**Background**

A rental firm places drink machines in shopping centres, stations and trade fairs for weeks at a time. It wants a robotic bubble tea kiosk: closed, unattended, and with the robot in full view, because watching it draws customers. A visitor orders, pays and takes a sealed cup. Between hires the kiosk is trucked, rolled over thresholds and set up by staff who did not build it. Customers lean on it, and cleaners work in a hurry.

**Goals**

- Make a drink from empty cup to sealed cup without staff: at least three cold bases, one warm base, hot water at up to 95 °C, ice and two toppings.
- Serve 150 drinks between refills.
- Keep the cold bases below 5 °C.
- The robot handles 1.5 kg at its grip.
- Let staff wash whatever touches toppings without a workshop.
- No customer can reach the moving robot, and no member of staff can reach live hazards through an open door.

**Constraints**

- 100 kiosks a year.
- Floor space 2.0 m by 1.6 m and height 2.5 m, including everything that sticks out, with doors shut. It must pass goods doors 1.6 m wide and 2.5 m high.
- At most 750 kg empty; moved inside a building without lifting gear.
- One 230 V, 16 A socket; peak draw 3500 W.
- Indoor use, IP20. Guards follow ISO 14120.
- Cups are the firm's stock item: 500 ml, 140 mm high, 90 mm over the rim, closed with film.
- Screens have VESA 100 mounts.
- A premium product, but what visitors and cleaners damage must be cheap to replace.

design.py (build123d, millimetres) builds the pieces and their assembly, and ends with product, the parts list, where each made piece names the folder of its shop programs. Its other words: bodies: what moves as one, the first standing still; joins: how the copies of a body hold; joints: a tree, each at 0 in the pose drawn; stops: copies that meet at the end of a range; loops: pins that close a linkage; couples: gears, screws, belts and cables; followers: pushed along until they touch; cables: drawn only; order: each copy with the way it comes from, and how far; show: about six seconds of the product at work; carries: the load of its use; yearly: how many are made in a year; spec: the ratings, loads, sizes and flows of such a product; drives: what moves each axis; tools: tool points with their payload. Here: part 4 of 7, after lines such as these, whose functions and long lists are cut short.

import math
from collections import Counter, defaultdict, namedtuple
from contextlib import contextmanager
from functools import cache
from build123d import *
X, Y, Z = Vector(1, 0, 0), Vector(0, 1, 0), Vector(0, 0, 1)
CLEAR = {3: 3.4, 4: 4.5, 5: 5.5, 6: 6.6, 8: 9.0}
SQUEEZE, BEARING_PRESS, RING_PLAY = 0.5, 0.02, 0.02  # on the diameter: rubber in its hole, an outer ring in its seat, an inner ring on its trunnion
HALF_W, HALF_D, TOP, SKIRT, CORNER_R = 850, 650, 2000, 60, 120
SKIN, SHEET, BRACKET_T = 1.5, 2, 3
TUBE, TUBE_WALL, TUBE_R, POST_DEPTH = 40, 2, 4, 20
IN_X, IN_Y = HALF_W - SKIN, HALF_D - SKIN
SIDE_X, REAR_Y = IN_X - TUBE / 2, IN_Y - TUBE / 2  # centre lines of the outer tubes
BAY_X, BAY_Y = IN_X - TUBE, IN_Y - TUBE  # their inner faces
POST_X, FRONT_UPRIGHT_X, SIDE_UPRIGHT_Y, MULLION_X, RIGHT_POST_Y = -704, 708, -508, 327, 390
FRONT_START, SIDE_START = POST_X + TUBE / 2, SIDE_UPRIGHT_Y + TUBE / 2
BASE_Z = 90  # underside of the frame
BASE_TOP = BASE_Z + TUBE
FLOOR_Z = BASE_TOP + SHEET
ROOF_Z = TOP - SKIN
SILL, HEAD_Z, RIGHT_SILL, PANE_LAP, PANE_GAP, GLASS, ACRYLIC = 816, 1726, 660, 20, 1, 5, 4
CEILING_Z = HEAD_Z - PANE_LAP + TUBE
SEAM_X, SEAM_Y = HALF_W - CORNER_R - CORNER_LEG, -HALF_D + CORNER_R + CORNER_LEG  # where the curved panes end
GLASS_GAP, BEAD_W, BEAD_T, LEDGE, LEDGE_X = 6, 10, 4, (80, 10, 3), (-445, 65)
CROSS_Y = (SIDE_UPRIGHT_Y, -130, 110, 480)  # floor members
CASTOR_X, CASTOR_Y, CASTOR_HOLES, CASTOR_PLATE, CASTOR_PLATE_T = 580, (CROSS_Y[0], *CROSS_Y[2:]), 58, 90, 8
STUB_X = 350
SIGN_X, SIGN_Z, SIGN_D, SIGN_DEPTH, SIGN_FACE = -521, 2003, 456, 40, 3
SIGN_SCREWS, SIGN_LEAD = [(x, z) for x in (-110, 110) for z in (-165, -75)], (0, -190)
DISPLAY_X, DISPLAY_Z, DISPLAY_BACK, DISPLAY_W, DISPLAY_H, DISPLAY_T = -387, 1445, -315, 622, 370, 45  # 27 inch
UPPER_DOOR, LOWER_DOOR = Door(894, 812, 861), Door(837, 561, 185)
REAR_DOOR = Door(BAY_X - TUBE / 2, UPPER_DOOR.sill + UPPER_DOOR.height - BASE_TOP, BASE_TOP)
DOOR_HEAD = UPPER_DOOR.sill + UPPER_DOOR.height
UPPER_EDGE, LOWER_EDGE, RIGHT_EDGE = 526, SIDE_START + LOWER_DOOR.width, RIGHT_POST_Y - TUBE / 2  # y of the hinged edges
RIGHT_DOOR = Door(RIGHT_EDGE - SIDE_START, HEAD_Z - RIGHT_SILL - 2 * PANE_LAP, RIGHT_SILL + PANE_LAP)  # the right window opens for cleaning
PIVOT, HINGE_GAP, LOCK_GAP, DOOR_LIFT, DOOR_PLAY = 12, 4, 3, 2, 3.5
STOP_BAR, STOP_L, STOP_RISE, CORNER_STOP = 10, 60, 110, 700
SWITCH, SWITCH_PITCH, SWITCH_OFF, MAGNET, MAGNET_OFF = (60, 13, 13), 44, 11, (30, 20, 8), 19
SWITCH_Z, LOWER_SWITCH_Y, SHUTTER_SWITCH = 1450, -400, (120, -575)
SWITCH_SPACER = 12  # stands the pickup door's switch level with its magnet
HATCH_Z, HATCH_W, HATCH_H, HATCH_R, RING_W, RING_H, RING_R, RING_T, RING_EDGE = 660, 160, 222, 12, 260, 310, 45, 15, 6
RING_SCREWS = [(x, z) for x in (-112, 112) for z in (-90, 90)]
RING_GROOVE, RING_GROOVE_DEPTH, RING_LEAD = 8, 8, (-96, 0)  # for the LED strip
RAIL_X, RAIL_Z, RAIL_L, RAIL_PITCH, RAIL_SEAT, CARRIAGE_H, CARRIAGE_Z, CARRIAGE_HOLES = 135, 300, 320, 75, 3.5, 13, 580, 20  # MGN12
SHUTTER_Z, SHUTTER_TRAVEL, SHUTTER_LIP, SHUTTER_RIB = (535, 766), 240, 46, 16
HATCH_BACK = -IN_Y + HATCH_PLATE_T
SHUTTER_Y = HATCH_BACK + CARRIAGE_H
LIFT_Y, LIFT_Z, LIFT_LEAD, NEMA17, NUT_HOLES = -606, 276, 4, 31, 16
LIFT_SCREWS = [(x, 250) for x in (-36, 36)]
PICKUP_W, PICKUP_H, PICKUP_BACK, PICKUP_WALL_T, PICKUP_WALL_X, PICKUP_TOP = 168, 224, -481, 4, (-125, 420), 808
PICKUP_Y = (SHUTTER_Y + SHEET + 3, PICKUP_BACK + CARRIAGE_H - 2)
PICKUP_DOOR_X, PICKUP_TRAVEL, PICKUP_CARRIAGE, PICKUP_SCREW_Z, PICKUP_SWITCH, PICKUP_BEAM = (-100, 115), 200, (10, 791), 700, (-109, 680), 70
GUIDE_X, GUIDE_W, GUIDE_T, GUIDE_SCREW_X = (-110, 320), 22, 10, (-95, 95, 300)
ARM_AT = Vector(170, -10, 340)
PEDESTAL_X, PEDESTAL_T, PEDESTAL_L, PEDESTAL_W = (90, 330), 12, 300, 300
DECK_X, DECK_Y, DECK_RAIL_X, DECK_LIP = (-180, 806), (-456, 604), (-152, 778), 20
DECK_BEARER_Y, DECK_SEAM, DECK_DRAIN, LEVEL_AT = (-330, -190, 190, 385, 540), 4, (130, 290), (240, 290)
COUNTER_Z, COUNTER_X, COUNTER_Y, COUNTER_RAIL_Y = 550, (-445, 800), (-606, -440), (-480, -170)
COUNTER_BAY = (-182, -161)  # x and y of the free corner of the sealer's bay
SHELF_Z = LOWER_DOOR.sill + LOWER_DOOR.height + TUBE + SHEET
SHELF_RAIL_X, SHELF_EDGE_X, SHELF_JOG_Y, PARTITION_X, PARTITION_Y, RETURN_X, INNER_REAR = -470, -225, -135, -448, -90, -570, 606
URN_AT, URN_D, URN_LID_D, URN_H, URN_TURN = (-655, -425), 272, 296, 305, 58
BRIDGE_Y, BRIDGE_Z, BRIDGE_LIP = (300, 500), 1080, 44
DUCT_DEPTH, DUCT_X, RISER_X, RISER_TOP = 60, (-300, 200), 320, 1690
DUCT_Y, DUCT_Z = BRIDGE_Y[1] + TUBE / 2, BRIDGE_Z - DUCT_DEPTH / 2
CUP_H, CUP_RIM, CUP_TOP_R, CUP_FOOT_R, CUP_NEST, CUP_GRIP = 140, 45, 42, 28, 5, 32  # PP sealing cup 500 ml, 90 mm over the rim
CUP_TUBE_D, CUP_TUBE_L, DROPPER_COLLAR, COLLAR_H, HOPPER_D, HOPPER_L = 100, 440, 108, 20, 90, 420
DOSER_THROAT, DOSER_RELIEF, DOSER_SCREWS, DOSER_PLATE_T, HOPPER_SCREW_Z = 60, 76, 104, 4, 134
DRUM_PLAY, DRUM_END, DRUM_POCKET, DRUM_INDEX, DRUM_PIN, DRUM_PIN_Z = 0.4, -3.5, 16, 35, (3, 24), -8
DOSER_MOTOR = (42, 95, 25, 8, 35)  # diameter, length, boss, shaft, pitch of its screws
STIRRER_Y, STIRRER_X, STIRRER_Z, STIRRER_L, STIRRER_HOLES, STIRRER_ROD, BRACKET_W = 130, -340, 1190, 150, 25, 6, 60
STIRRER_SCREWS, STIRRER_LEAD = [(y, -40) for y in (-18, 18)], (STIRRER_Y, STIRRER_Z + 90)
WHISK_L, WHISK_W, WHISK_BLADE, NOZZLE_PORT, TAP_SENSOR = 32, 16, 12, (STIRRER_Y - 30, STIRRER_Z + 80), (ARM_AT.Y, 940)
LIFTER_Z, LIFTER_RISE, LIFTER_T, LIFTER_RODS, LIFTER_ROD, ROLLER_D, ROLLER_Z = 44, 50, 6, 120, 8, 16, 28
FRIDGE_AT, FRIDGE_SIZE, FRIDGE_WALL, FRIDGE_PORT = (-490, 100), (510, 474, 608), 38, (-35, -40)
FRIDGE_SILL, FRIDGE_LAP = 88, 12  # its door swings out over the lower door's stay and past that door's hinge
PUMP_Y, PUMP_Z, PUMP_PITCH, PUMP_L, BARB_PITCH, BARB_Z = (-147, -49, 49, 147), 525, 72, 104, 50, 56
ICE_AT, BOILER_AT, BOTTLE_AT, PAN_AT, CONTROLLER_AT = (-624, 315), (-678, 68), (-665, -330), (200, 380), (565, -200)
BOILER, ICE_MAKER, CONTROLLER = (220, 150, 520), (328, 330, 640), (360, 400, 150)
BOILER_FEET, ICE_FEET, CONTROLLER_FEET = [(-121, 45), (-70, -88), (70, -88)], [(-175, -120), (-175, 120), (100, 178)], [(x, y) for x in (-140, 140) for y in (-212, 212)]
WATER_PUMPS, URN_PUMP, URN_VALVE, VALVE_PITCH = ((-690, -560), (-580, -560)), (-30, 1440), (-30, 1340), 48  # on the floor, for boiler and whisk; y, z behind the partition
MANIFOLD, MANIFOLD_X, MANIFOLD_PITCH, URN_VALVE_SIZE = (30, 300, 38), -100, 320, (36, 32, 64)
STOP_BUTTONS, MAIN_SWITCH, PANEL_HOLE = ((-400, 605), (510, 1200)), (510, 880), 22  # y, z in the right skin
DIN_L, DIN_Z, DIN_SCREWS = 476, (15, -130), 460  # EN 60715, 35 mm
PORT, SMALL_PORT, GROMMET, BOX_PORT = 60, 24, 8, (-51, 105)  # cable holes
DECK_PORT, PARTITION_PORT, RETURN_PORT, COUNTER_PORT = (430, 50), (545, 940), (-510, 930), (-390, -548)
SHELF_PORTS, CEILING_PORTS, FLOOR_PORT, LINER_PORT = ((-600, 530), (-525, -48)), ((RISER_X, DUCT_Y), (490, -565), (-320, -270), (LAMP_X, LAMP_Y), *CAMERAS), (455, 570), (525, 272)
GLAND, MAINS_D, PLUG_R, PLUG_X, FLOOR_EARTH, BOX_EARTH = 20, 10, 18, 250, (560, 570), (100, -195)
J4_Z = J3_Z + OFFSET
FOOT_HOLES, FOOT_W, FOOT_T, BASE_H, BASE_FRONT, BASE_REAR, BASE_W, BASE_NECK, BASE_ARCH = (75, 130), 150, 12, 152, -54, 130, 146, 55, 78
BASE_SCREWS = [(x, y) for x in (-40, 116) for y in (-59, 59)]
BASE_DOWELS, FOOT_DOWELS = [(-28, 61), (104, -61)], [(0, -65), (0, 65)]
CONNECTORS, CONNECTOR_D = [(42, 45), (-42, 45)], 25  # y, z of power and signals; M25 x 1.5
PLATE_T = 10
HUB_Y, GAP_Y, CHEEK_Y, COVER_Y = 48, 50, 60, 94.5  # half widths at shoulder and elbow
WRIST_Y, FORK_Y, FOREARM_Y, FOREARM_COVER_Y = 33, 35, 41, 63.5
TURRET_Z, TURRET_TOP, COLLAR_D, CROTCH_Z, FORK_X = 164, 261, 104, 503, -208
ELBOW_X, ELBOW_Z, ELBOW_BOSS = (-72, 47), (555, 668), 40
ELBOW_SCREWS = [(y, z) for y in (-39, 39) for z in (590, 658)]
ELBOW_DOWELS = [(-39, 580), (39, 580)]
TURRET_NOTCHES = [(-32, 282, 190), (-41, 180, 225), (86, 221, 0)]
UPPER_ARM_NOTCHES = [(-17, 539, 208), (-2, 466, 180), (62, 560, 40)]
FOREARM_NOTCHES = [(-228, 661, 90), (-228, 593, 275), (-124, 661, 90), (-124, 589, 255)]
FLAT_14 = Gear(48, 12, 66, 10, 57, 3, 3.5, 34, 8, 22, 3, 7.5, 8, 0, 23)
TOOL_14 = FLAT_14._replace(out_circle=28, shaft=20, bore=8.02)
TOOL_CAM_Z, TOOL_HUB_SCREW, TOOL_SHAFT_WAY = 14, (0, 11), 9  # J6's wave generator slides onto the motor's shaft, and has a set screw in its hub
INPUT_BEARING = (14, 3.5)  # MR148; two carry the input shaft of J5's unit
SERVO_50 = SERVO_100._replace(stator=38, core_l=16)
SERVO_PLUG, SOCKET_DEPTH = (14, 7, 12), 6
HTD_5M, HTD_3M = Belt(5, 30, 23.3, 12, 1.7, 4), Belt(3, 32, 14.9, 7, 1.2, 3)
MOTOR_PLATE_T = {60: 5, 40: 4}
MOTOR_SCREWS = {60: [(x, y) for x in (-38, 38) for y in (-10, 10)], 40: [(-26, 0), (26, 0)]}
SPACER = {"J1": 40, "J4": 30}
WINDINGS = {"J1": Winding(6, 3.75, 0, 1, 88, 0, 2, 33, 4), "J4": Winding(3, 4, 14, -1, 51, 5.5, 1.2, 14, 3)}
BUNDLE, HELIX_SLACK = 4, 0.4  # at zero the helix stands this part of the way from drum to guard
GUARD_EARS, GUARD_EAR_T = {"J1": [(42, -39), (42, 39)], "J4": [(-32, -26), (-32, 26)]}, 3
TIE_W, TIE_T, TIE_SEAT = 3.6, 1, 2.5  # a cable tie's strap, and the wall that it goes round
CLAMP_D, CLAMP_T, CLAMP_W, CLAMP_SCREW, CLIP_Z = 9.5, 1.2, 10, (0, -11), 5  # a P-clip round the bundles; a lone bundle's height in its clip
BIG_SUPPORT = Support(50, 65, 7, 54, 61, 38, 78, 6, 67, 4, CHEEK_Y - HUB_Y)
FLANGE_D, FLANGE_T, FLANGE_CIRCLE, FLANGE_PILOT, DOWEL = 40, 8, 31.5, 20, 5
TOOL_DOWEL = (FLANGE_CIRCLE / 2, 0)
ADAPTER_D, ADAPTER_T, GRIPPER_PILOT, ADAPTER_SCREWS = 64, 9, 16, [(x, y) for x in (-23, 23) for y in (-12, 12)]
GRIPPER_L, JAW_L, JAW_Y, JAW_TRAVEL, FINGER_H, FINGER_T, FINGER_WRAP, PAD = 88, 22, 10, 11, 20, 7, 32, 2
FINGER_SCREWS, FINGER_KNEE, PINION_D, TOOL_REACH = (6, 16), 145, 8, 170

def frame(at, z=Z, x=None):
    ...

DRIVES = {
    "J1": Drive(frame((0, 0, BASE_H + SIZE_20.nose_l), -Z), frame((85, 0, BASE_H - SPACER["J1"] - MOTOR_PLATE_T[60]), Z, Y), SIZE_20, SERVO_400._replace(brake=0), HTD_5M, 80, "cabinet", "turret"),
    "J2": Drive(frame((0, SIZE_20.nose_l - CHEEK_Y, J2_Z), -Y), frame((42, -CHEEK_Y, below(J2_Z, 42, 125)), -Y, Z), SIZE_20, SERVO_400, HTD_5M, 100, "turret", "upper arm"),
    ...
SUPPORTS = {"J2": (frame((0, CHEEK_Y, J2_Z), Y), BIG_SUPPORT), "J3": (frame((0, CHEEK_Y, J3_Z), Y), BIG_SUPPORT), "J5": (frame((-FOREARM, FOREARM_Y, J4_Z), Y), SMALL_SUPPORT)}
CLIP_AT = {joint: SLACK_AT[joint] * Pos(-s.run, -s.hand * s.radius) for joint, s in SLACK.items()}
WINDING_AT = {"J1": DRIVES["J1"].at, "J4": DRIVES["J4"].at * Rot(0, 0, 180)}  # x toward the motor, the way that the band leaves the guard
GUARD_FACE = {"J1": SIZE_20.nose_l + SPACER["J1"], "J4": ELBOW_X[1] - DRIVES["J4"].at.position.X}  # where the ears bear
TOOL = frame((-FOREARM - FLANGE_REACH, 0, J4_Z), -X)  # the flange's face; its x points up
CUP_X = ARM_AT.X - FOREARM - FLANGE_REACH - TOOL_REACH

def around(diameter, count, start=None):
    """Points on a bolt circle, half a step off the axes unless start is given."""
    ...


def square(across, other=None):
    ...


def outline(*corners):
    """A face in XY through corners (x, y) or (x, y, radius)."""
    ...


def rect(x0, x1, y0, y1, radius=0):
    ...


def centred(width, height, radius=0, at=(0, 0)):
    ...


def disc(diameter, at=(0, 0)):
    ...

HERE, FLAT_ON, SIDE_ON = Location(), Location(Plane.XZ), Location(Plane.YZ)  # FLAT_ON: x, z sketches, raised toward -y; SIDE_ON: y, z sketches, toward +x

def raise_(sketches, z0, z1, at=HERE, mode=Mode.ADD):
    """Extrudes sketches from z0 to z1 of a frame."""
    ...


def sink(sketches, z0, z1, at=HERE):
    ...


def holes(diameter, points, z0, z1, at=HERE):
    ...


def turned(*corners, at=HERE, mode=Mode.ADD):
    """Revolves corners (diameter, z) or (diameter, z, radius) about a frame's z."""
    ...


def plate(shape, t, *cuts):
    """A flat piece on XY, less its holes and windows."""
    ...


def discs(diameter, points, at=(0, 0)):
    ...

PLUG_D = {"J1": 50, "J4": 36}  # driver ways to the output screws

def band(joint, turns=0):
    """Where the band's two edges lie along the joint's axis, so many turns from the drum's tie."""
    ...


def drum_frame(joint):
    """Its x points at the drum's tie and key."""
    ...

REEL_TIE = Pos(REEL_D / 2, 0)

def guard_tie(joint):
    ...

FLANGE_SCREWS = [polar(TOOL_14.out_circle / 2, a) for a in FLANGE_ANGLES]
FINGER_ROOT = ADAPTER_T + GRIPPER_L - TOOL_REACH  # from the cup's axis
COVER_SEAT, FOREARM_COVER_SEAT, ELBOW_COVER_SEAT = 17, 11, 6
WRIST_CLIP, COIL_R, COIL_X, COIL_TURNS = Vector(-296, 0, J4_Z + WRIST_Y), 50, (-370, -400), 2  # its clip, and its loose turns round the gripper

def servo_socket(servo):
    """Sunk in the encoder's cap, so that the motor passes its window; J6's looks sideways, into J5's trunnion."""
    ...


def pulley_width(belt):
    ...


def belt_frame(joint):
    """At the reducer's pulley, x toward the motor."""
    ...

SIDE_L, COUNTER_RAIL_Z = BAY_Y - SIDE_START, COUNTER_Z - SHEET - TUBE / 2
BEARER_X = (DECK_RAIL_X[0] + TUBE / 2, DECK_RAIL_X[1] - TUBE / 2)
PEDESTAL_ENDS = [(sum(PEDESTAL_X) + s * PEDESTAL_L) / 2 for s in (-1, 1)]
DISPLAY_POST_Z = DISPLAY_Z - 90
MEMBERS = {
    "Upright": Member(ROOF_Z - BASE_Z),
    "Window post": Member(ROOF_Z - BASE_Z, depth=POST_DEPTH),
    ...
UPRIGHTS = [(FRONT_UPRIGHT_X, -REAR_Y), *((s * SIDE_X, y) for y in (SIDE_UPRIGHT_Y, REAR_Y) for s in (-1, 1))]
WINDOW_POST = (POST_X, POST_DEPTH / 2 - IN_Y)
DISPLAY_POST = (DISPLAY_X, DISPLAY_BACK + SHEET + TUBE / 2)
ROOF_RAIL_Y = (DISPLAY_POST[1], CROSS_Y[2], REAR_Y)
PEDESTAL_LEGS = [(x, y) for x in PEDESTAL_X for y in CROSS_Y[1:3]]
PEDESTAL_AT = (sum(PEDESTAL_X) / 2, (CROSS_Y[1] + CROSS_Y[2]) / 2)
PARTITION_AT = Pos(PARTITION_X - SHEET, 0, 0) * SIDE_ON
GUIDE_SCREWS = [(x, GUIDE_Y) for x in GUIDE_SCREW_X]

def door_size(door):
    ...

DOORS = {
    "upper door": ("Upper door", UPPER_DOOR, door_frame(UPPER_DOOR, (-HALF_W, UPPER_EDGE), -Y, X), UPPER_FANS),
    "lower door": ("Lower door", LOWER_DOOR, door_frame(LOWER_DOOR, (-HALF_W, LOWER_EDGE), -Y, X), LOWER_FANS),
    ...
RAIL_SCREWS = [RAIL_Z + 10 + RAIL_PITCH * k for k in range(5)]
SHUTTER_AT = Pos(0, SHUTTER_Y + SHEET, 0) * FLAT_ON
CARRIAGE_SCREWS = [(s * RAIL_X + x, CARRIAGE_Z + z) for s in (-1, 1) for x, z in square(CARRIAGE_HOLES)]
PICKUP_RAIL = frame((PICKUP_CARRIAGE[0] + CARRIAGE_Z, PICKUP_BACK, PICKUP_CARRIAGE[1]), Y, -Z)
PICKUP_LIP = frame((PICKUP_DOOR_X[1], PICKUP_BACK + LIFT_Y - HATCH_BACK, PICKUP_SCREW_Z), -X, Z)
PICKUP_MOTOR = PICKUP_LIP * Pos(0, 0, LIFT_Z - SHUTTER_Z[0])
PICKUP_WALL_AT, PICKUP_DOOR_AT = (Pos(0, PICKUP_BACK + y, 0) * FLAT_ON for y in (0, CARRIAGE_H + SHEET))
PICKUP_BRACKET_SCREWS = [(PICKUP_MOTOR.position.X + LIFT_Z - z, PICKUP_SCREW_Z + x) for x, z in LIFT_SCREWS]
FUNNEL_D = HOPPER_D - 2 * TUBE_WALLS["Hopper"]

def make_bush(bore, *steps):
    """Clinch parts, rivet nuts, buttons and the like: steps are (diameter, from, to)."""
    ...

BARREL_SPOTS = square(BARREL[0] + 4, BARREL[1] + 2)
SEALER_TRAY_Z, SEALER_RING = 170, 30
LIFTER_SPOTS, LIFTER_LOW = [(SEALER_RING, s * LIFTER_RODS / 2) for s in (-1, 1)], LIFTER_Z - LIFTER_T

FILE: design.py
@cache
def make_sealer_lifter():
    """A dish that slides on the tray's two rods. As the tray comes out, its roller climbs the ramp and stands the cup clear of the ring for the fingers."""
    with BuildPart() as part:
        turned((0, LIFTER_LOW), (2 * CUP_FOOT_R + 12, LIFTER_LOW), (2 * CUP_FOOT_R + 12, LIFTER_Z + 5), (2 * CUP_FOOT_R + 9, LIFTER_Z + 5), (2 * CUP_FOOT_R + 2, LIFTER_Z), (0, LIFTER_Z), at=Pos(SEALER_RING, 0, 0))
        raise_(centred(12, LIFTER_RODS, 0, (SEALER_RING, 0)), LIFTER_LOW, LIFTER_Z)
        raise_(discs(2 * LIFTER_ROD, LIFTER_SPOTS), LIFTER_LOW, SEALER_TRAY_Z - 12.1 - LIFTER_RISE)
        holes(LIFTER_ROD + 0.1, LIFTER_SPOTS, 0, SEALER_TRAY_Z)
        raise_([disc(ROLLER_D, (SEALER_RING, ROLLER_Z)), rect(SEALER_RING - 5, SEALER_RING + 5, ROLLER_Z, LIFTER_LOW)], -6, 6, FLAT_ON)
    return part.part


@cache
def make_small_motor(diameter, length, boss, shaft, pitch):
    """Its face is z = 0, its shaft points to -z."""
    with BuildPart() as part:
        raise_(disc(diameter), 0, length)
        raise_(disc(boss), -2, 0)
        turned((0, -2), (shaft + 0.06, -2), (shaft + 0.06, 7.95), (shaft + 4.1, 7.95), (shaft + 4.1, 14.05), (0, 14.05), mode=Mode.SUBTRACT)
        holes(3, around(pitch, 2, 90), 0, 6)
    return part.part


@cache
def make_small_shaft(shaft, length):
    with BuildPart() as part:
        turned((0, -length), (shaft, -length), (shaft, 8), (shaft + 4, 8), (shaft + 4, 14), (0, 14))
        sink(rect(shaft / 2 - 0.5, 9, -9, 9), -length, -2.5)
    return part.part


@cache
def make_doser_shaft():
    with BuildPart() as part:
        add(make_small_shaft(DOSER_MOTOR[3], 20))
        raise_(disc(DRUM_PIN[0], (0, DRUM_PIN_Z - DOSER_PLATE_T)), -DRUM_PIN[1] / 2, DRUM_PIN[1] / 2, FLAT_ON)
    return part.part


@cache
def make_hopper_lid():
    bore, rim = FUNNEL_D + SQUEEZE, HOPPER_D + 12
    with BuildPart() as part:
        turned((0, 0), (bore - 4, 0), (bore - 4, -6), (bore, -6), (bore, 0), (rim, 0), (rim, 4, 2), (16, 4, 3), (16, 16), (30, 19), (30, 24, 3), (0, 24))
    return part.part


@cache
def make_main_switch():
    return plate(centred(48, 64, 4), 40, disc(PANEL_HOLE))


@cache
def make_main_switch_handle():
    with BuildPart() as part:
        add(make_bush(0, (PANEL_HOLE, -14, 0), (50, 6, 14)))
        raise_(centred(64, 64, 6), 0, 6)
        raise_(centred(12, 48, 4), 14, 30)
    return part.part


@cache
def make_cable_clip():
    with BuildPart() as part:
        raise_(centred(16, 16, 2), 0, 2)
        raise_(rect(-4, 4, 1, 9, 2) - disc(4.2, (0, CLIP_Z)), -4, 4, SIDE_ON)
    return part.part


@cache
def make_harness_clamp():
    eye = (0, CLAMP_D / 2 + CLAMP_T)
    with BuildPart() as part:
        raise_(disc(CLAMP_D + 2 * CLAMP_T, eye), -CLAMP_W / 2, CLAMP_W / 2, SIDE_ON)
        raise_(rect(-CLAMP_W / 2, CLAMP_W / 2, CLAMP_SCREW[1] - CLAMP_W / 2, 0), 0, 2 * CLAMP_T)
        holes(CLAMP_D, [eye], -CLAMP_W / 2, CLAMP_W / 2, SIDE_ON)
        holes(CLEAR[4], [CLAMP_SCREW], 0, 2 * CLAMP_T)
    return part.part


@cache
def make_cable_tie(joint):
    """Drawn tight round the band and the wall under it; its head is on -x."""
    x, z = (TIE_SEAT + BUNDLE) / 2, WINDINGS[joint].bundles * BUNDLE / 2
    with BuildPart() as part:
        raise_(centred(2 * (x + TIE_T), 2 * (z + TIE_T), TIE_T) - centred(2 * x, 2 * z), -TIE_W / 2, TIE_W / 2, FLAT_ON)
        raise_(centred(6, 6, 1), -x - 4, -x - TIE_T, SIDE_ON)
    return part.part


@cache
def make_coupling():
    with BuildPart() as part:
        turned((5.02, 0), (16, 0), (16, -24), (STIRRER_ROD + 0.02, -24), (STIRRER_ROD + 0.02, -12), (5.02, -12))
        holes(4, [(0, -6), (0, -18)], 0, 8, SIDE_ON)
    return part.part


@cache
def make_rail():
    with BuildPart() as part:
        raise_(rect(-6, 6, RAIL_Z, RAIL_Z + RAIL_L), 0, 8)
        sink([centred(2, 2, 0, (x, 5.5)) for x in (-6, 6)], -RAIL_Z, -RAIL_Z - RAIL_L, FLAT_ON)
        holes(3.5, [(0, z) for z in RAIL_SCREWS], 0, 8)
        holes(6, [(0, z) for z in RAIL_SCREWS], RAIL_SEAT, 8)
    return part.part


@cache
def make_carriage():
    with BuildPart() as part:
        raise_(centred(27, 45, 0, (0, CARRIAGE_Z)), 3, CARRIAGE_H)
        sink(rect(-6.03, 6.03, 0, 8.03) - [centred(1.94, 1.94, 0, (x, 5.5)) for x in (-6, 6)], -CARRIAGE_Z - 30, 30 - CARRIAGE_Z, FLAT_ON)
        holes(3, [(x, CARRIAGE_Z + z) for x, z in square(CARRIAGE_HOLES)], CARRIAGE_H, CARRIAGE_H - 3.5)
    return part.part


@cache
def make_lift_motor():
    with BuildPart() as part:
        raise_(centred(42, 42, 5), -58, 0)
        raise_(disc(22), 0, 2)
        turned((0, -30.05), (22.1, -30.05), (22.1, -9.95), (8.06, -9.95), (8.06, 2), (0, 2), mode=Mode.SUBTRACT)
        holes(3, square(NEMA17), 0, -4.5)
    return part.part


@cache
def make_lift_screw():
    return make_bush(0, (22, -30, -10), (8, -10, COUNTER_Z - SHEET - 2 - LIFT_Z))


@cache
def make_lift_nut():
    with BuildPart() as part:
        turned((8.06, -12), (10.2, -12), (10.2, -4), (22, -4), (22, 0), (10.2, 0), (10.2, 2), (8.06, 2))
        holes(3, around(NUT_HOLES, 2, 0), -4, 0)
    return part.part


@cache
def make_din_rail():
    with BuildPart() as part:
        raise_(outline((-13.5, 0), (13.5, 0), (13.5, 6.5), (17.5, 6.5), (17.5, 7.5), (12.5, 7.5), (12.5, 1), (-12.5, 1), (-12.5, 7.5), (-17.5, 7.5), (-17.5, 6.5), (-13.5, 6.5)), -DIN_L / 2, DIN_L / 2, SIDE_ON)
        holes(CLEAR[4], around(DIN_SCREWS, 2, 0), 0, 1)
    return part.part


# Width, height and depth on the rail
DIN_ROWS = (
    {"Leakage breaker": (36, 86, 70), "Fridge breaker": (18, 86, 70), "Priority relay": (18, 86, 64), "Contactor": (45, 78, 86), "Guard contactor": (45, 78, 86), "Power supply": (63, 125, 114),
     "Safety relay": (23, 99, 112), "Guard relay": (23, 99, 112), "Edge relay": (23, 99, 112), "Door relay": (23, 99, 112), "Stepper driver": (28, 96, 70), "Pickup driver": (28, 96, 70), "Router": (45, 100, 85)},
    {"Mains terminals": (112, 56, 42), "Terminal block": (188, 56, 42), "Safety terminals": (126, 56, 42)},
)
DIN_UNITS, DIN_GAPS = {**DIN_ROWS[0], **DIN_ROWS[1]}, (3, 10)


@cache
def make_din_unit(name):
    width, height, depth = DIN_UNITS[name]
    with BuildPart() as part:
        raise_(outline((-height / 2, 4.5), (height / 2, 4.5), (height / 2, depth * 0.7), (22, depth * 0.7), (22, depth), (-22, depth), (-22, depth * 0.7), (-height / 2, depth * 0.7)), -width / 2, width / 2, SIDE_ON)
        sink([rect(-17.5, 17.5, 6.5, 7.5), rect(-16.9, 16.9, 0, 6.5)], -width / 2, width / 2, SIDE_ON)
    return part.part


# ---------------------------------------------------------------- Where each copy stands, in the order of assembly

PLACES, BODIES, JOINS, ORDER, BOXES, FASTENERS = defaultdict(list), defaultdict(list, cabinet=[]), [], [[]], {}, {}
JOINTS, COUPLES, STOPS, MOTORS, LOOPS, FOLLOWERS = [], [], [], [], [], []


def copy(piece, place, body="cabinet", **joins):
    """Adds a copy; weld="Post-1" or glue=[...] joins it."""
    PLACES[piece].append(place)
    name = f"{piece}-{len(PLACES[piece])}"
    BODIES[body].append(name)
    for how, others in joins.items():
        JOINS.extend([name, other, how] for other in ([others] if isinstance(others, str) else others))
    return name


def xyz(v):
    return [round(c, 4) + 0.0 for c in Vector(v)]


def put(names, *moves):
    """One step; the moves lead from its place outward."""
    way = {"from": xyz(moves[0].normalized()), "travel": round(moves[0].length, 1)} if len(moves) == 1 else {"path": [xyz(m) for m in moves]} if moves else {}
    ORDER[-1].append({"put": [names] if isinstance(names, str) else list(names), **way})
    return names


@contextmanager
def group(name, *moves):
    ORDER.append([])
    yield
    steps = ORDER.pop()
    ORDER[0].append({"group": name, "steps": steps})
    put("@" + name, *moves)


def up(at):
    return Plane(at).z_dir


LOCKED = ("ISO4762", "ISO4026", "ISO4017", "ISO7380 M3", "ISO7380 M5x10")  # on what turns or shakes; the droppers' long screws have lock nuts


def screws(label, at, spots, z=0, body="cabinet", flip=False, then=()):
    """Screws whose heads bear at z of a frame, on its +z side unless flipped; then: their further way out."""
    kind, _, size = label.partition(" ")
    size, length = (float(v) for v in size.lstrip("M").split("x"))
    piece = {"ISO4762": "Cap screw", "ISO7380": "Button screw", "ISO4026": "Set screw", "ISO4017": "Hexagon bolt", "TAPPING": "Tapping screw"}[kind] + " " + label.partition(" ")[2]
    piece += " with thread lock" * (label.startswith(LOCKED) and length < 50)
    FASTENERS[piece] = (label, kind, size, length)
    places = [at * Pos(x, y, z) * Rot(180 * flip, 0, 0) for x, y in spots]
    return put([copy(piece, p, body) for p in places], up(places[0]) * (length + 6), *then)


def hinge(name, on, moves, at, axis=None, **more):
    JOINTS.append({"name": name, "type": "hinge", "on": on, "moves": moves, "at": xyz(at.position), "axis": xyz(axis or up(at)), **more})


def slide(name, on, moves, at, axis, travel, **more):
    JOINTS.append({"name": name, "type": "slide", "on": on, "moves": moves, "at": xyz(at.position), "axis": xyz(axis), "range": [0, travel], **more})


def driven(joint, by, rated, peak, speed, **more):
    MOTORS.append({"joint": joint, "by": by, "rated": rated, "peak": peak, "speed": speed, **more})


def welded(piece, place, low, high, *moves, to=()):
    """A piece of the carcass between two corners, welded to each tube that it lies against."""
    low, high = (tuple(f(a, b) for a, b in zip(low, high)) for f in (min, max))
    laps = {name: sorted(min(h, top) - max(l, bottom) for l, h, bottom, top in zip(low, high, *box)) for name, box in BOXES.items()}
    name = put(copy(piece, place, weld=[n for n, lap in laps.items() if abs(lap[0]) < 0.01 and (lap[1] > 9 or lap[2] > 150 and lap[1] > 1)] + list(to)), *(moves or [Z * (TOP + 20 - low[2])]))
    BOXES[name] = (low, high)
    return name


def member(piece, start, along, *moves, top=None):
    place, (length, _, depth) = frame(start, top or (-Y if along is Z else Z), along), MEMBERS[piece]
    return welded(piece, place, *((place * Pos(x, s * TUBE / 2, s * depth / 2)).position for x, s in ((0, -1), (length, 1))), *moves)


def sheet(piece, place, x, y, t, *moves, to=()):
    return welded(piece, place, *((place * Pos(x[k], y[k], t * k)).position for k in (0, 1)), *moves, to=to)


FRONT, LEFT, RIGHT, REAR = Pos(0, -IN_Y, 0) * FLAT_ON, Pos(-HALF_W, 0, 0) * SIDE_ON, Pos(IN_X, 0, 0) * SIDE_ON, Pos(0, HALF_D, 0) * FLAT_ON
FACE = Pos(0, -SKIN, 0) * FRONT
OUT = 1700  # clear of the cabinet from anywhere inside it
DOOR_STOPS = {}

def lay_carcass():
    """MIG welds; the outer seams are dressed flush before coating."""
    z, half = BASE_Z + TUBE / 2, TUBE / 2
    across = lambda piece, y, z: member(piece, (-BAY_X, y, z), X)
    side = lambda piece, s, z: member(piece, (s * SIDE_X, SIDE_START, z), Y)
    front = lambda z: member("Front rail", (FRONT_START, -REAR_Y, z), X)
    side("Side rail", -1, z)
    for y in CROSS_Y[1:]:
        across("Cross rail", y, z)
    side("Side rail", 1, z)
    for spot in UPRIGHTS[1:]:
        member("Upright", (*spot, BASE_Z), Z)
    across("Cross rail", CROSS_Y[0], z)
    across("Rear door rail", REAR_Y, z)
    for s in (-1, 1):
        member("Stub", (s * STUB_X, -BAY_Y, z), Y)
    base_rail = front(z)
    posts = [member("Window post", (*WINDOW_POST, BASE_Z), Z), member("Upright", (*UPRIGHTS[0], BASE_Z), Z), "Upright-1", "Upright-2"]
    for x in (-CASTOR_X, CASTOR_X):
        for y in CASTOR_Y:
            sheet("Castor plate", Pos(x, y, BASE_Z - CASTOR_PLATE_T), *[(-CASTOR_PLATE / 2, CASTOR_PLATE / 2)] * 2, CASTOR_PLATE_T, Z * -40)
    for spot in PEDESTAL_LEGS:
        member("Pedestal leg", (*spot, BASE_TOP), Z)
    sheet("Floor", Pos(0, 0, BASE_TOP), (8 - IN_X, IN_X - 8), (8 - IN_Y, INNER_REAR), SHEET)
    leg = lambda piece, x, y: member(piece, (x, y, FLOOR_Z), Z)
    sheet("Pedestal plate", Pos(0, 0, ARM_AT.Z - PEDESTAL_T), *((c - size / 2, c + size / 2) for c, size in zip(PEDESTAL_AT, (PEDESTAL_L, PEDESTAL_W))), PEDESTAL_T)
    for x in DECK_RAIL_X:
        for y in (-340, CROSS_Y[3]):
            leg("Deck leg", x, y)
        member("Deck rail", (x, DECK_Y[0] + 8, ARM_AT.Z - half), Y)
    for piece, x, y in (("Left seam bearer", BEARER_X[0], ARM_AT.Y), ("Right seam bearer", PEDESTAL_ENDS[1], ARM_AT.Y), *(("Deck bearer", BEARER_X[0], y) for y in DECK_BEARER_Y)):
        member(piece, (x, y, ARM_AT.Z - POST_DEPTH / 2), X)
    for _, y in CONTROLLER_FEET[:2]:
        member("Controller plinth", (CONTROLLER_AT[0] - CONTROLLER[0] / 2, CONTROLLER_AT[1] + y, FLOOR_Z + POST_DEPTH / 2), X, X * 600)
    for piece, y, legs in (("Counter rail", COUNTER_RAIL_Y[0], (COUNTER_X[0] + 30, 230, COUNTER_X[1] - 40)), ("Sealer rail", COUNTER_RAIL_Y[1], (COUNTER_X[0] + 30, COUNTER_BAY[0] - 35))):
        for x in legs:
            leg("Counter leg", x, y)
        member(piece, (COUNTER_X[0], y, COUNTER_RAIL_Z), X)
    side("Lower door rail", -1, LOWER_DOOR.sill - half)
    side("Right door rail", 1, RIGHT_SILL + PANE_LAP - half)
    member("Right post", (SIDE_X, RIGHT_POST_Y, RIGHT_DOOR.sill), Z)
    member("Rear post", (0, REAR_Y, BASE_TOP), Z, top=X)
    z = SHELF_Z - SHEET - half
    side("Lower door rail", -1, z)
    member("Rear shelf rail", (-BAY_X, BAY_Y - half, z), X)
    for y in (half - BAY_Y, SHELF_JOG_Y - half - 5):
        leg("Shelf leg", SHELF_RAIL_X, y)
    member("Shelf rail", (SHELF_RAIL_X, -BAY_Y, z), Y)
    liner = sheet("Fridge liner", Pos(SHELF_EDGE_X - SHEET, 0, 0) * SIDE_ON, (SHELF_JOG_Y, BAY_Y - TUBE - 2), (FLOOR_Z, SHELF_Z - SHEET), SHEET)
    shelf = put(copy("Shelf", Pos(0, 0, SHELF_Z - SHEET), weld=[liner, "Shelf rail-1", "Rear shelf rail-1", "Lower door rail-2"]), Z * 1300)
    sill = front(SILL + PANE_LAP - half)
    member("Mullion", (MULLION_X, -REAR_Y, SILL + PANE_LAP), Z)
    side("Upper door rail", -1, UPPER_DOOR.sill - half)
    member("Door jamb", (-SIDE_X, UPPER_EDGE - UPPER_DOOR.width - half, UPPER_DOOR.sill), Z, top=Y)
    partition = put(copy("Partition", PARTITION_AT, weld=shelf), Z * 1300)
    bearer = member("Bridge bearer", (BAY_X - half, BRIDGE_Y[0] + 2 * SHEET, BRIDGE_Z - SHEET - half), Y)
    bridge = put(copy("Station bridge", Pos(0, 0, BRIDGE_Z - SHEET), weld=[partition, "Right post-1", bearer]), Z * 1100)
    ducts = [member("Cable duct", (DUCT_X[0], DUCT_Y, DUCT_Z), X), member("Cable riser", (RISER_X, DUCT_Y, BRIDGE_Z - BRIDGE_LIP), Z, top=X)]
    JOINS.extend([duct, bridge, "weld"] for duct in ducts)
    put(copy("Screen bracket", Pos(0, SHEET - BAY_Y, 0) * FLAT_ON, weld=["Mullion-1", posts[1]]), Z * 800)
    side("Upper door rail", -1, DOOR_HEAD + half)
    across("Rear door rail", REAR_Y, DOOR_HEAD + half)
    head = front(CEILING_Z - half)
    right_head = side("Right door rail", 1, CEILING_Z - half)
    put(copy("Ceiling", Pos(0, 0, CEILING_Z), weld=[head, right_head, partition]), Z * 300)
    hanger = member("Display post", (*DISPLAY_POST, DISPLAY_POST_Z), Z)
    put(copy("Display bracket", Pos(DISPLAY_X, DISPLAY_BACK + SHEET, DISPLAY_Z) * FLAT_ON, weld=hanger), Y * -OUT / 20)
    z = ROOF_Z - half
    top_rails = [member("Front roof rail", (FRONT_START, -REAR_Y, z), X), *(side("Side rail", s, z) for s in (-1, 1)), *(across("Roof rail", y, z) for y in ROOF_RAIL_Y)]
    for body, (_, door, at, _) in DOORS.items():
        jamb = {"upper door": "Door jamb-1", "lower door": posts[2], "right door": posts[3]}.get(body, "Rear post-1")
        for rise in (-CORNER_STOP - STOP_L / 2, CORNER_STOP - STOP_L / 2, STOP_RISE)[2 * (door is not REAR_DOOR):]:
            DOOR_STOPS[body] = put(copy("Door stop", at * frame((door_size(door)[0] / 2 + LOCK_GAP - STOP_BAR / 2, rise, 2 * PIVOT + STOP_BAR / 2), Y), weld=jamb), up(at) * -80)
    for angle in (0, 120, 240):
        put(copy("Urn stop", Pos(*URN_AT, SHELF_Z) * Rot(0, 0, angle) * frame((URN_D / 2 + 4 + STOP_BAR / 2, -half, STOP_BAR / 2), Y), weld=shelf), Z * 100, X * 1800)
    apron = put(copy("Apron", FRONT, weld=[base_rail, sill, *posts]), Y * -200)
    put([copy("Pane ledge", frame((x - LEDGE[0] / 2, -IN_Y - LEDGE[1] / 2, SILL + LEDGE[2] / 2), X, Y), weld=sill) for x in LEDGE_X], Y * -40)
    fascia = put(copy("Fascia", FRONT, weld=[head, top_rails[0], *posts]), Y * -200)
    put(copy("Screen panel", FRONT, weld=[apron, fascia, "Mullion-1", posts[1]]), Y * -60)
    put(copy("Hatch plate", Pos(0, HATCH_BACK, 0) * FLAT_ON, weld=apron), Y * 60, Z * 630, Y * -400)
    for piece, place, way in (("Left skin", LEFT, -X), ("Right skin", RIGHT, X)):
        sheet(piece, place, (SEAM_Y, HALF_D), (SKIRT, TOP), SKIN, way * 60, to=[apron, fascia])
    sheet("Rear header", REAR, (-IN_X, IN_X), (DOOR_HEAD, TOP), SKIN, Y * 60)
    sheet("Rear skirt", REAR, (-IN_X, IN_X), (SKIRT, BASE_TOP), SKIN, Y * 60)
    put([copy("Clinch nut", FRONT * Pos(SIGN_X + x, SIGN_Z + z, 0) * Rot(180, 0, 0), press=fascia) for x, z in SIGN_SCREWS], Y * 60, Z * 300)
    for place in list(PLACES["Castor plate"]):
        put(copy("Castor", place * Rot(0, 0, 180 * (place.position.X > 0))), Z * -100)
        screws("ISO4762 M8x12", place, square(CASTOR_HOLES), -4, flip=True)


def bush(sheet_copy, at, *moves):
    put(copy("Cable bush", at, press=sheet_copy), up(at) * 20, *moves)


def earth_stud(sheet_copy, at, t, *moves, body="cabinet"):
    put(copy("Earth stud", at, body, press=sheet_copy), up(at) * -20)
    put(copy("Nut M5", at * Pos(0, 0, t), body), up(at) * 20, *moves)


def lay_cable_ways():
    bush("Partition-1", PARTITION_AT * Pos(*PARTITION_PORT, SHEET), Y * 300)
    bush("Partition-1", Pos(0, PARTITION_Y, 0) * FLAT_ON * Pos(*RETURN_PORT, 0), Y * -700)
    bush("Shelf-1", Pos(*SHELF_PORTS[0], SHELF_Z), Y * 300)
    bush("Shelf-1", Pos(*SHELF_PORTS[1], SHELF_Z), Z * 200, X * -500)
    bush("Fridge liner-1", Pos(SHELF_EDGE_X, 0, 0) * SIDE_ON * Pos(*LINER_PORT, 0), Y * 300)
    for x, y in CEILING_PORTS[:2]:
        bush("Ceiling-1", frame((x, y, CEILING_Z), -Z), Y * -y, Z * -120, X * 800)
    for x, y in CEILING_PORTS[2:]:
        put(copy(f"Cable bush {SMALL_PORT}", frame((x, y, CEILING_Z), -Z), press="Ceiling-1"), Z * -120, Y * (-400 - y), X * 1400)
    put(copy("Grommet", PARTITION_AT * Pos(*STIRRER_LEAD, SHEET), press="Partition-1"), X * OUT)
    put(copy(f"Cable bush {SMALL_PORT}", PARTITION_AT * Pos(*NOZZLE_PORT, SHEET), press="Partition-1"), X * OUT)
    put(copy("Cable gland", Pos(*FLOOR_PORT, FLOOR_Z)), Z * 20, Y * 200)
    put(copy("Gland nut", frame((*FLOOR_PORT, BASE_TOP), -Z)), Z * -100)
    earth_stud("Floor-1", Pos(*FLOOR_EARTH, BASE_TOP), SHEET, Y * 200)
    put(copy("Mains plug", frame((PLUG_X, FLOOR_PORT[1], PLUG_R), -X)), Y * 200)


def lay_servo(joint, at, body):
    drive, spin = DRIVES[joint], "wave generator" if joint == "J6" else "rotor"
    names = [copy(f"{joint} servo stator", at, body), copy(f"{joint} servo rotor", at, f"{joint} {spin}"), copy(f"{joint} servo encoder", at, body)]
    return names + [copy(f"{joint} servo brake", at, body)] if drive.servo.brake else names


def lay_servo_plug(joint):
    drive = DRIVES[joint]
    at = ARM * drive.motor * servo_socket(drive.servo)
    put(copy("Servo plug", at * Pos(0, 0, -SOCKET_DEPTH), drive.on, press=f"{joint} servo encoder-1"), up(at) * 60)


def dowels(host, at, spots, body="cabinet", then=()):
    """Pressed in to half of their length."""
    put([copy("Dowel", at * Pos(*spot, -5), body, press=host) for spot in spots], up(at) * 20, *then)


def lay_reducer(joint, at):
    drive = DRIVES[joint]
    names = [copy(f"{joint} reducer housing", at, drive.on), copy(f"{joint} flexspline", at, drive.moves), copy(f"{joint} wave generator", at, f"{joint} wave generator")]
    if drive.gear is FLAT_14:
        names += [copy("J5 input bearing", at * Pos(0, 0, z), body) for z, body in ((FLAT_14.ring - INPUT_BEARING[1], drive.moves), (FLAT_14.nose_l + FLAT_14.flange_l - 3, drive.on))]
    hinge(f"{joint} wave generator", drive.on, f"{joint} wave generator", at, AXES[joint])
    COUPLES.append({"follows": f"{joint} wave generator", "drive": joint, "ratio": -drive.ratio, "between": [names[2], names[1]], "unit": True})
    return names


def lay_pulley(joint, at, shaft, body):
    """A set screw bears on the shaft's flat."""
    belt = DRIVES[joint].belt
    name = put(copy(PULLEYS[belt, shaft], at, body), up(at) * (30 if shaft > 14 or "wave" in body else -30))
    length = 3 if shaft == 20 else 5 if shaft == 30 else 8
    screws(f"ISO4026 M{belt.screw}x{length}", at * SIDE_ON, [(0, pulley_width(belt) / 2)], shaft / 2 - 0.5 + length, body)
    return name


PULLEYS = {(HTD_5M, 30): "Pulley 5M bore 30", (HTD_5M, 25): "Pulley 5M bore 25", (HTD_5M, 14): "Pulley 5M bore 14", (HTD_3M, 20): "Pulley 3M bore 20", (HTD_3M, 8): "Pulley 3M bore 8"}
AXES = {"J1": Z, "J2": -Y, "J3": -Y, "J4": -X, "J5": -Y, "J6": -X}
ARM = Pos(ARM_AT)
RATINGS = {"J1": ([-170, 170], 44, 96, 370), "J2": ([-90, 145], 52, 107, 370), "J3": ([-190, 70], 29, 56, 430), "J4": ([-185, 185], 10, 35, 300), "J5": ([-125, 125], 5.4, 16, 460), "J6": ([-360, 360], 3.7, 12, 600)}


def lay_drive(joint):
    """The reducer, the motor on its plate, both pulleys and the belt."""
    drive = DRIVES[joint]
    gear, servo, at, motor, t = drive.gear, drive.servo, ARM * drive.at, ARM * drive.motor, MOTOR_PLATE_T[drive.servo.frame]
    put(lay_reducer(joint, at), up(at) * 60)
    screws(f"ISO4762 M{gear.screw}x{12 if gear is FLAT_14 else 16}", at, around(gear.circle, 8), gear.nose_l + gear.flange_l - gear.sunk, drive.on)
    wheel = lay_pulley(joint, at * Pos(0, 0, gear.pulley_z), gear.shaft, f"{joint} wave generator")
    if joint in SPACER:
        put([copy(f"Spacer {SPACER[joint]}", motor * Pos(x, y, t + SPACER[joint]) * Rot(180, 0, 0), drive.on) for x, y in MOTOR_SCREWS[servo.frame]], up(at) * 20)
    with group(f"{joint} motor", up(at) * 130):
        put(copy("Base motor plate" if joint == "J1" else "Large motor plate" if servo.frame == 60 else "Small motor plate", motor, drive.on))
        put(lay_servo(joint, motor, drive.on), up(motor) * -40)
        screws("ISO4762 M5x12" if servo.screw == 5 else "ISO4762 M3x8", motor, around(servo.circle, 4), -servo.flange_t, drive.on, True)
        lay_servo_plug(joint)
        width = pulley_width(drive.belt)
        pinion = lay_pulley(joint, motor * Pos(0, 0, (motor.inverse() * at * Pos(0, 0, gear.pulley_z + width / 2)).position.Z + width / 2) * Rot(180, 0, 0), servo.shaft, f"{joint} rotor")
    screws("ISO4762 M4x12" if servo.frame == 60 else "ISO4762 M4x10", motor, MOTOR_SCREWS[servo.frame], 0 if joint in SPACER else t, drive.on, joint in SPACER)
    belt = copy(f"{joint} belt", ARM * belt_frame(joint)[0], drive.on)
    ORDER[-1].append({"put": [belt], "in_place": "wound"})  # hung round the motor's pulley and slid onto the plain one, with the motor slack in its slots
    hinge(f"{joint} rotor", drive.on, f"{joint} rotor", motor, AXES[joint])
    COUPLES.append({"follows": f"{joint} rotor", "drive": f"{joint} wave generator", "between": [pinion, wheel], "belt": belt})


def lay_output(joint):
    drive = DRIVES[joint]
    gear, at = drive.gear, ARM * drive.at
    length = {"J1": 16, "J2": 16, "J3": 12, "J4": 12, "J5": 10}[joint]
    screws(f"ISO4762 M{gear.out_screw}x{length}", at, around(gear.out_circle, 8), gear.sunk * (joint == "J5") - gear.web, drive.moves, True)


def lay_bearing(joint, link):
    (at, support), drive = SUPPORTS[joint], DRIVES[joint]
    place, name = ARM * at * Pos(0, 0, -support.reach - support.width), "6810" if support is BIG_SUPPORT else "6806"
    put([copy(f"Bearing {name} outer ring", place, drive.moves, press=link), copy(f"Bearing {name} inner ring", place, drive.on)], Y * 20)


def lay_trunnion(joint):
    (at, support), body = SUPPORTS[joint], DRIVES[joint].on
    name = put(copy("Large trunnion" if support is BIG_SUPPORT else "Small trunnion", ARM * at, body), Y * 30)
    screws("ISO4762 M4x16" if support is BIG_SUPPORT else "ISO4762 M3x10", ARM * at, around(support.circle, 4), support.flange_t, body)
    put(copy(f"Cable bush {support.way}", ARM * at * Pos(0, 0, support.flange_t), body, press=name), Y * 30)
    if support is BIG_SUPPORT:
        put(copy("Harness clamp", ARM * CLIP_AT[joint], body), Y * 30)
        screws("ISO4762 M4x10", ARM * CLIP_AT[joint], [CLAMP_SCREW], 2 * CLAMP_T, body)
    else:
        put(copy("Cable clip", ARM * CLIP_AT[joint], body, glue="Forearm-1"), Y * 30)


def lay_covers(link, body, notches, half, seat_z, screw):
    for piece, side in (("belt", 1), ("cable", -1)):
        at = ARM * FLAT_ON * Pos(0, 0, side * half)
        put(copy(f"{link} {piece} cover", at, body), Y * -50 * side)
        screws(screw, at, [n[:2] for n in notches], side * seat_z, body, side < 0)


def lay_hollow_joint(joint, link, plug_at, way):
    drive = DRIVES[joint]
    lay_output(joint)
    put(copy(f"{joint} cable sleeve", ARM * drum_frame(joint), drive.moves, glue=link), way * 250)  # with retaining compound, its slot set with the joint at zero
    put(copy(f"Plug {PLUG_D[joint]}", ARM * frame(plug_at, way), drive.moves, press=link), way * 150)
    lay_winding(joint)


def lay_winding(joint):
    """The band is tied and wound with the joint at zero; band and journal run in food grade PTFE grease."""
    drive, w, at, face = DRIVES[joint], WINDINGS[joint], ARM * WINDING_AT[joint], GUARD_FACE[joint]
    if joint == "J1":
        put([copy(f"Spacer {SPACER[joint]}", at * Pos(*spot, face - SPACER[joint])) for spot in GUARD_EARS[joint]], up(at) * 170)
    with group(f"{joint} cable cassette", up(at) * 170):
        for piece, place, body, tie, turns, moves in (("drum", ARM * drum_frame(joint), drive.moves, REEL_TIE, 0, []), ("guard", at, drive.on, guard_tie(joint), w.turns, [up(at) * 90])):
            name = put(copy(f"{joint} cable {piece}", place, body), *moves)
            head = Rot(0, 0, 180 * (name == "J1 cable guard-1"))  # away from the base's wall
            strap = copy(f"{joint} cable tie", place * tie * Pos((BUNDLE - TIE_SEAT) / 2, 0, sum(band(joint, turns)) / 2) * head, body, tie=name)
            ORDER[-1].append({"put": [strap], "in_place": "tied"})
    screws(f"ISO4762 M{w.screw}x{10 if joint == 'J1' else 8}", at, GUARD_EARS[joint], face + GUARD_EAR_T, drive.on)


def lay_arm():
    for joint, (reach, rated, peak, speed) in RATINGS.items():
        drive = DRIVES[joint]
        hinge(joint, drive.on, drive.moves, ARM * Pos(0, -drive.at.position.Y, 0) * drive.at, AXES[joint], range=reach)
        driven(joint, [f"{joint} servo stator-1", f"{joint} servo rotor-1"], rated, peak, speed, brake=bool(drive.servo.brake))
    put(copy("Arm base", ARM))
    put([copy(piece, ARM * SIDE_ON * Pos(*spot, BASE_REAR - 2)) for piece, spot in zip(("Arm connector", "Signal connector"), CONNECTORS)], X * 30)
    dowels("Arm base-1", ARM * Pos(0, 0, BASE_H), BASE_DOWELS)
    with group("J1 drive", Z * 160):
        put(copy("J1 plate", ARM))
        lay_drive("J1")
    screws("ISO4762 M5x12", ARM, BASE_SCREWS, BASE_H + PLATE_T - 5)
    lay_hollow_joint("J1", put(copy("Turret", ARM, "turret"), Z * 40), (0, 0, TURRET_TOP), Z)
    for joint, link, way in (("J2", "Upper arm", Z * 150), ("J3", "Elbow", Z * 150)):
        with group(link.lower(), way):
            lay_bearing(joint, put(copy(link, ARM, DRIVES[joint].moves)))
        lay_drive(joint)
        lay_output(joint)
        lay_trunnion(joint)
    dowels("Elbow-1", ARM * frame((ELBOW_X[0], 0, 0), -X, -Y), ELBOW_DOWELS, "elbow")
    with group("J4 drive", X * -150):
        put(copy("J4 plate", ARM, "elbow"))
        lay_drive("J4")
    screws("ISO4762 M4x12", ARM * SIDE_ON, ELBOW_SCREWS, ELBOW_X[0] - PLATE_T + 5, "elbow", True)
    lay_hollow_joint("J4", put(copy("Forearm", ARM, "forearm"), X * -40), (FORK_X, 0, J4_Z), -X)
    with group("wrist", X * -120):
        lay_bearing("J5", put(copy("Wrist", ARM, "wrist")))
    lay_drive("J5")
    lay_output("J5")
    lay_trunnion("J5")
    at, motor = ARM * DRIVES["J6"].at, ARM * DRIVES["J6"].motor
    with group("J6 drive", X * -90):
        *unit, generator = lay_reducer("J6", at)
        put(unit)
        with group("J6 motor", X * 40):
            put(lay_servo("J6", motor, "wrist"))
            put(generator, X * -30)
            screws("ISO4026 M3x3", at * SIDE_ON, [TOOL_HUB_SCREW], SERVO_50.shaft / 2 - 0.5 + 3, "J6 wave generator")
        screws("ISO4762 M3x10", motor, around(SERVO_50.circle, 4), -SERVO_50.flange_t, "wrist", True)
    screws("ISO4762 M3x12", at, around(TOOL_14.circle, 8), TOOL_14.nose_l + TOOL_14.sunk, "wrist", True)
    lay_servo_plug("J6")
    put(copy("Cable clip", ARM * Pos(WRIST_CLIP), "wrist", glue="Wrist-1"), Z * 40)
    tool = ARM * TOOL
    with group("tool flange", X * -30):
        flange_copy = put(copy("Tool flange", tool, "tool"))
        put(copy("Tool dowel", tool * Pos(*TOOL_DOWEL, -5), "tool", press=flange_copy), X * -20)
    screws("ISO4762 M3x10", tool, FLANGE_SCREWS, -4, "tool")
    lay_covers("Turret", "turret", TURRET_NOTCHES, CHEEK_Y, COVER_SEAT, "ISO4762 M4x25")
    lay_covers("Upper arm", "upper arm", UPPER_ARM_NOTCHES, CHEEK_Y, COVER_SEAT, "ISO4762 M4x25")
    lay_covers("Forearm", "forearm", FOREARM_NOTCHES, FOREARM_Y, FOREARM_COVER_SEAT, "ISO4762 M3x16")
    put(copy("Elbow cover", ARM, "elbow"), X * 60)
    screws("ISO4762 M4x12", ARM * SIDE_ON, ELBOW_SCREWS, ELBOW_X[1] + ELBOW_COVER_SEAT, "elbow")
    put(copy("Gripper adapter", tool, "tool"), X * -20)
    screws("ISO4762 M5x10", tool, around(FLANGE_CIRCLE, 4), 3.5, "tool")
    at = tool * Pos(0, 0, ADAPTER_T)
    jaws = put([copy("Gripper body", at, "tool"), copy("Gripper jaw", at, "right jaw"), copy("Gripper jaw", at * Rot(0, 0, 180), "left jaw"), copy("Gripper rotor", at, "gripper rotor")], X * -30)
    screws("ISO4762 M4x12", at, ADAPTER_SCREWS, 5, "tool")
    for body, turn in (("right jaw", 0), ("left jaw", 180)):
        way = Y * math.cos(math.radians(turn))
        place = frame((CUP_X, ARM_AT.Y, ARM_AT.Z + J4_Z), -Z, -X) * Rot(turn, 0, 0)
        finger = put(copy("Finger", place, body), way * 30)
        screws("ISO4762 M4x16", place * FLAT_ON, [(FINGER_ROOT + s, 0) for s in FINGER_SCREWS], -JAW_Y - FINGER_T, body, True)
        put(copy("Finger pad", Pos(place.position) * Rot(0, 0, turn), body, glue=finger), way * -10, Z * 60)
        slide(body, "tool", body, at * Pos(0, 0, GRIPPER_L), way, JAW_TRAVEL)
    hinge("gripper rotor", "tool", "gripper rotor", at)
    feed = math.radians(PINION_D / 2)
    COUPLES.append({"follows": "gripper rotor", "drive": "right jaw", "ratio": 1 / feed, "between": [jaws[3], jaws[1]], "unit": True})
    COUPLES.append({"follows": "left jaw", "drive": "gripper rotor", "ratio": feed, "between": [jaws[2], jaws[3]], "unit": True})
    driven("right jaw", [jaws[0], jaws[3]], 30, 45, 40)


def lay_hatch():
    back, out = Pos(0, HATCH_BACK, 0) * frame((0, 0, 0), Y, -X), (Y * 60, Z * 620, Y * -400)
    with group("hatch ring", Y * -40):
        ring = put(copy("Hatch ring", FACE * Pos(0, HATCH_Z, 0)))
        put(copy("Hatch lamp", FACE * Pos(0, HATCH_Z, RING_GROOVE_DEPTH - 2), glue=ring), Y * 20)
    screws("ISO7380 M4x16", back * Pos(0, HATCH_Z, 0), RING_SCREWS, then=out)
    put(copy("Grommet", frame((RING_LEAD[0], HATCH_BACK, HATCH_Z), Y), press="Hatch plate-1"), *out)
    put(copy("Hatch liner", back * Pos(0, HATCH_Z, 0), glue="Hatch plate-1"), *out)
    for s in (-1, 1):
        put([copy("Profile rail", back * Pos(s * RAIL_X, 0, 0)), copy("Carriage", back * Pos(s * RAIL_X, 0, 0), "shutter")], *out)
        screws("ISO4762 M3x8", back, [(s * RAIL_X, z) for z in RAIL_SCREWS], RAIL_SEAT, then=out)
    at, lip = Pos(0, LIFT_Y, LIFT_Z), Pos(0, LIFT_Y, SHUTTER_Z[0])
    with group("shutter", *out):
        leaf = put(copy("Shutter", SHUTTER_AT, "shutter"))
        put(copy("Safety edge", Pos(0, SHUTTER_Y + SHEET / 2, SHUTTER_Z[1]), "shutter", clamp=leaf), Z * 30)
    screws("ISO7380 M3x5", back, CARRIAGE_SCREWS, CARRIAGE_H + SHEET, "shutter", then=out)
    with group("hatch lift", Z * -15, Y * 72, Z * 650, Y * -400):
        put(copy("Lift bracket", at))
        motor, screw, nut = put([copy("Lift motor", at), copy("Lift screw", at, "lift screw"), copy("Lift nut", lip, "shutter")], Z * -300)
        screws("ISO7380 M3x6", at, square(NEMA17), BRACKET_T)
    screws("ISO7380 M4x8", back, LIFT_SCREWS, BRACKET_T, then=out)
    screws("ISO7380 M3x6", lip, around(NUT_HOLES, 2, 0), SHEET, "shutter", then=out)
    put(copy("Switch magnet", Pos(SHUTTER_SWITCH[0], SHUTTER_SWITCH[1] - MAGNET_OFF, SHUTTER_Z[0] + SHEET), "shutter", glue="Shutter-1"), *out)
    slide("shutter", "cabinet", "shutter", lip, -Z, SHUTTER_TRAVEL)
    hinge("lift screw", "cabinet", "lift screw", at)
    COUPLES.append({"follows": "lift screw", "drive": "shutter", "ratio": 360 / LIFT_LEAD, "between": [screw, nut], "unit": True})
    driven("shutter", [motor, screw], 60, 90, 80)  # without power, the motor's detent holds it through the fine lead


def lay_sensor(piece, at, t, out=(), nut_out=()):
    """A threaded barrel through a sheet, with its nut behind."""
    put(copy(piece, at), up(at) * 50, *out)
    put(copy("Panel nut M12", at * Pos(0, 0, -t - 4)), up(at) * -50, *nut_out)

def lay_pickup(counter):
    """The box is TIG welded to the counter. Its door has the shutter's guide and drive."""
    sides = [frame((s * PICKUP_W / 2, sum(PICKUP_Y) / 2, COUNTER_Z), X * -s, Y * -s) for s in (-1, 1)]
    left = put(copy("Pickup side", sides[0], weld=counter), Z * 40)
    right = put(copy("Pickup side", sides[1], weld=[counter, left]), Z * 260)
    put(copy("Pickup wall", PICKUP_WALL_AT, weld=[counter, left, right]), Z * 260)
    for side in sides:
        lay_sensor("Cup sensor", side * Pos(0, PICKUP_BEAM, SHEET), SHEET, [Y * -150], [Y * -150])
    put([copy("Profile rail", PICKUP_RAIL), copy("Carriage", PICKUP_RAIL, "pickup door")], Y * 40)
    screws("ISO4762 M3x8", PICKUP_RAIL, [(0, z) for z in RAIL_SCREWS], RAIL_SEAT)
    at, spots = SWITCH_AT["pickup door"], around(SWITCH_PITCH, 2, 0)
    put([copy(f"Spacer {SWITCH_SPACER}", at * Pos(*spot, -SWITCH_SPACER)) for spot in spots], Y * 40)
    put(copy("Door switch", at), Y * 40)
    screws("ISO4762 M4x20", at, spots, SWITCH[2])
    leaf = put(copy("Pickup door", PICKUP_DOOR_AT, "pickup door"), Y * 40)
    screws("ISO7380 M3x5", PICKUP_RAIL * Pos(0, CARRIAGE_Z, 0), square(CARRIAGE_HOLES), CARRIAGE_H + SHEET, "pickup door")
    put(copy("Switch magnet", frame((PICKUP_DOOR_X[0] + MAGNET[1] / 2, PICKUP_DOOR_AT.position.Y, PICKUP_SWITCH[1]), Y, Z), "pickup door", glue=leaf), Y * 40)
    with group("pickup drive", X * 20, Y * 100):
        put(copy("Lift bracket", PICKUP_MOTOR))
        motor, screw, nut = put([copy("Lift motor", PICKUP_MOTOR), copy("Lift screw", PICKUP_MOTOR, "pickup screw"), copy("Lift nut", PICKUP_LIP, "pickup door")], X * 300)
        screws("ISO7380 M3x6", PICKUP_MOTOR, square(NEMA17), BRACKET_T)
    screws("ISO7380 M4x8", PICKUP_WALL_AT, PICKUP_BRACKET_SCREWS, -BRACKET_T, flip=True)
    screws("ISO7380 M3x6", PICKUP_LIP, around(NUT_HOLES, 2, 0), SHEET, "pickup door")
    put(copy("Pickup guide", Pos(0, 0, COUNTER_Z)), Y * 400)
    screws("TAPPING 4.2x19", HERE, GUIDE_SCREWS, COUNTER_Z + GUIDE_T, then=(Y * 400,))
    slide("pickup door", "cabinet", "pickup door", PICKUP_LIP, X, PICKUP_TRAVEL)
    hinge("pickup screw", "cabinet", "pickup screw", PICKUP_MOTOR)
    COUPLES.append({"follows": "pickup screw", "drive": "pickup door", "ratio": 360 / LIFT_LEAD, "between": [screw, nut], "unit": True})
    driven("pickup door", [motor, screw], 60, 90, 80)


def lay_cold_store():
    at = Pos(*FRIDGE_AT, FLOOR_Z)
    with group("refrigerator", Y * 900):
        fridge = put(copy("Refrigerator", at, rests="Floor-1"))
        for y in PUMP_Y:
            place = at * frame((FRIDGE_SIZE[0] / 2 - FRIDGE_WALL, y, PUMP_Z), -X, -Y)
            put(copy("Pump", place), X * -600)
            screws("ISO4762 M4x12", place, around(PUMP_PITCH, 2, 0), 4)
        place = at * frame((MANIFOLD_X, 0, FRIDGE_SIZE[2] - FRIDGE_WALL), -Z)
        put(copy("Rinse valves", place), Z * -5, X * -300)
        screws("ISO4762 M4x12", place, around(MANIFOLD_PITCH, 2, 90), 4, then=(X * -300,))
        for x, y in BARREL_SPOTS[::-1]:
            put(copy("Tea barrel", at * Pos(x, y, FRIDGE_WALL), rests=fridge), *([X * -2 * x] if x > 0 else []), Z * (FRIDGE_SILL - FRIDGE_WALL + 4), X * -500)
        put(copy("Refrigerator door", at, magnet=fridge), X * -40)
    for spot in WATER_PUMPS:
        place, out = Pos(*spot, FLOOR_Z), (Z * 150, Y * 200, X * -400)
        put(copy("Pump", place), *out)
        screws("TAPPING 4.2x9.5", place, around(PUMP_PITCH, 2, 0), 4, then=out)
    put(copy("Water bottle", Pos(*BOTTLE_AT, FLOOR_Z), rests="Floor-1"), Z * 70, X * -400)
    put(copy("Waste pan", Pos(*PAN_AT, FLOOR_Z), rests="Floor-1"), Y * 500)
    at = Pos(*CONTROLLER_AT, FLOOR_Z + POST_DEPTH)
    put(copy("Arm controller", at), Z * 12, Y * 1200)
    screws("TAPPING 4.2x9.5", at, CONTROLLER_FEET, SHEET, then=(Z * 145, Y * 1200))
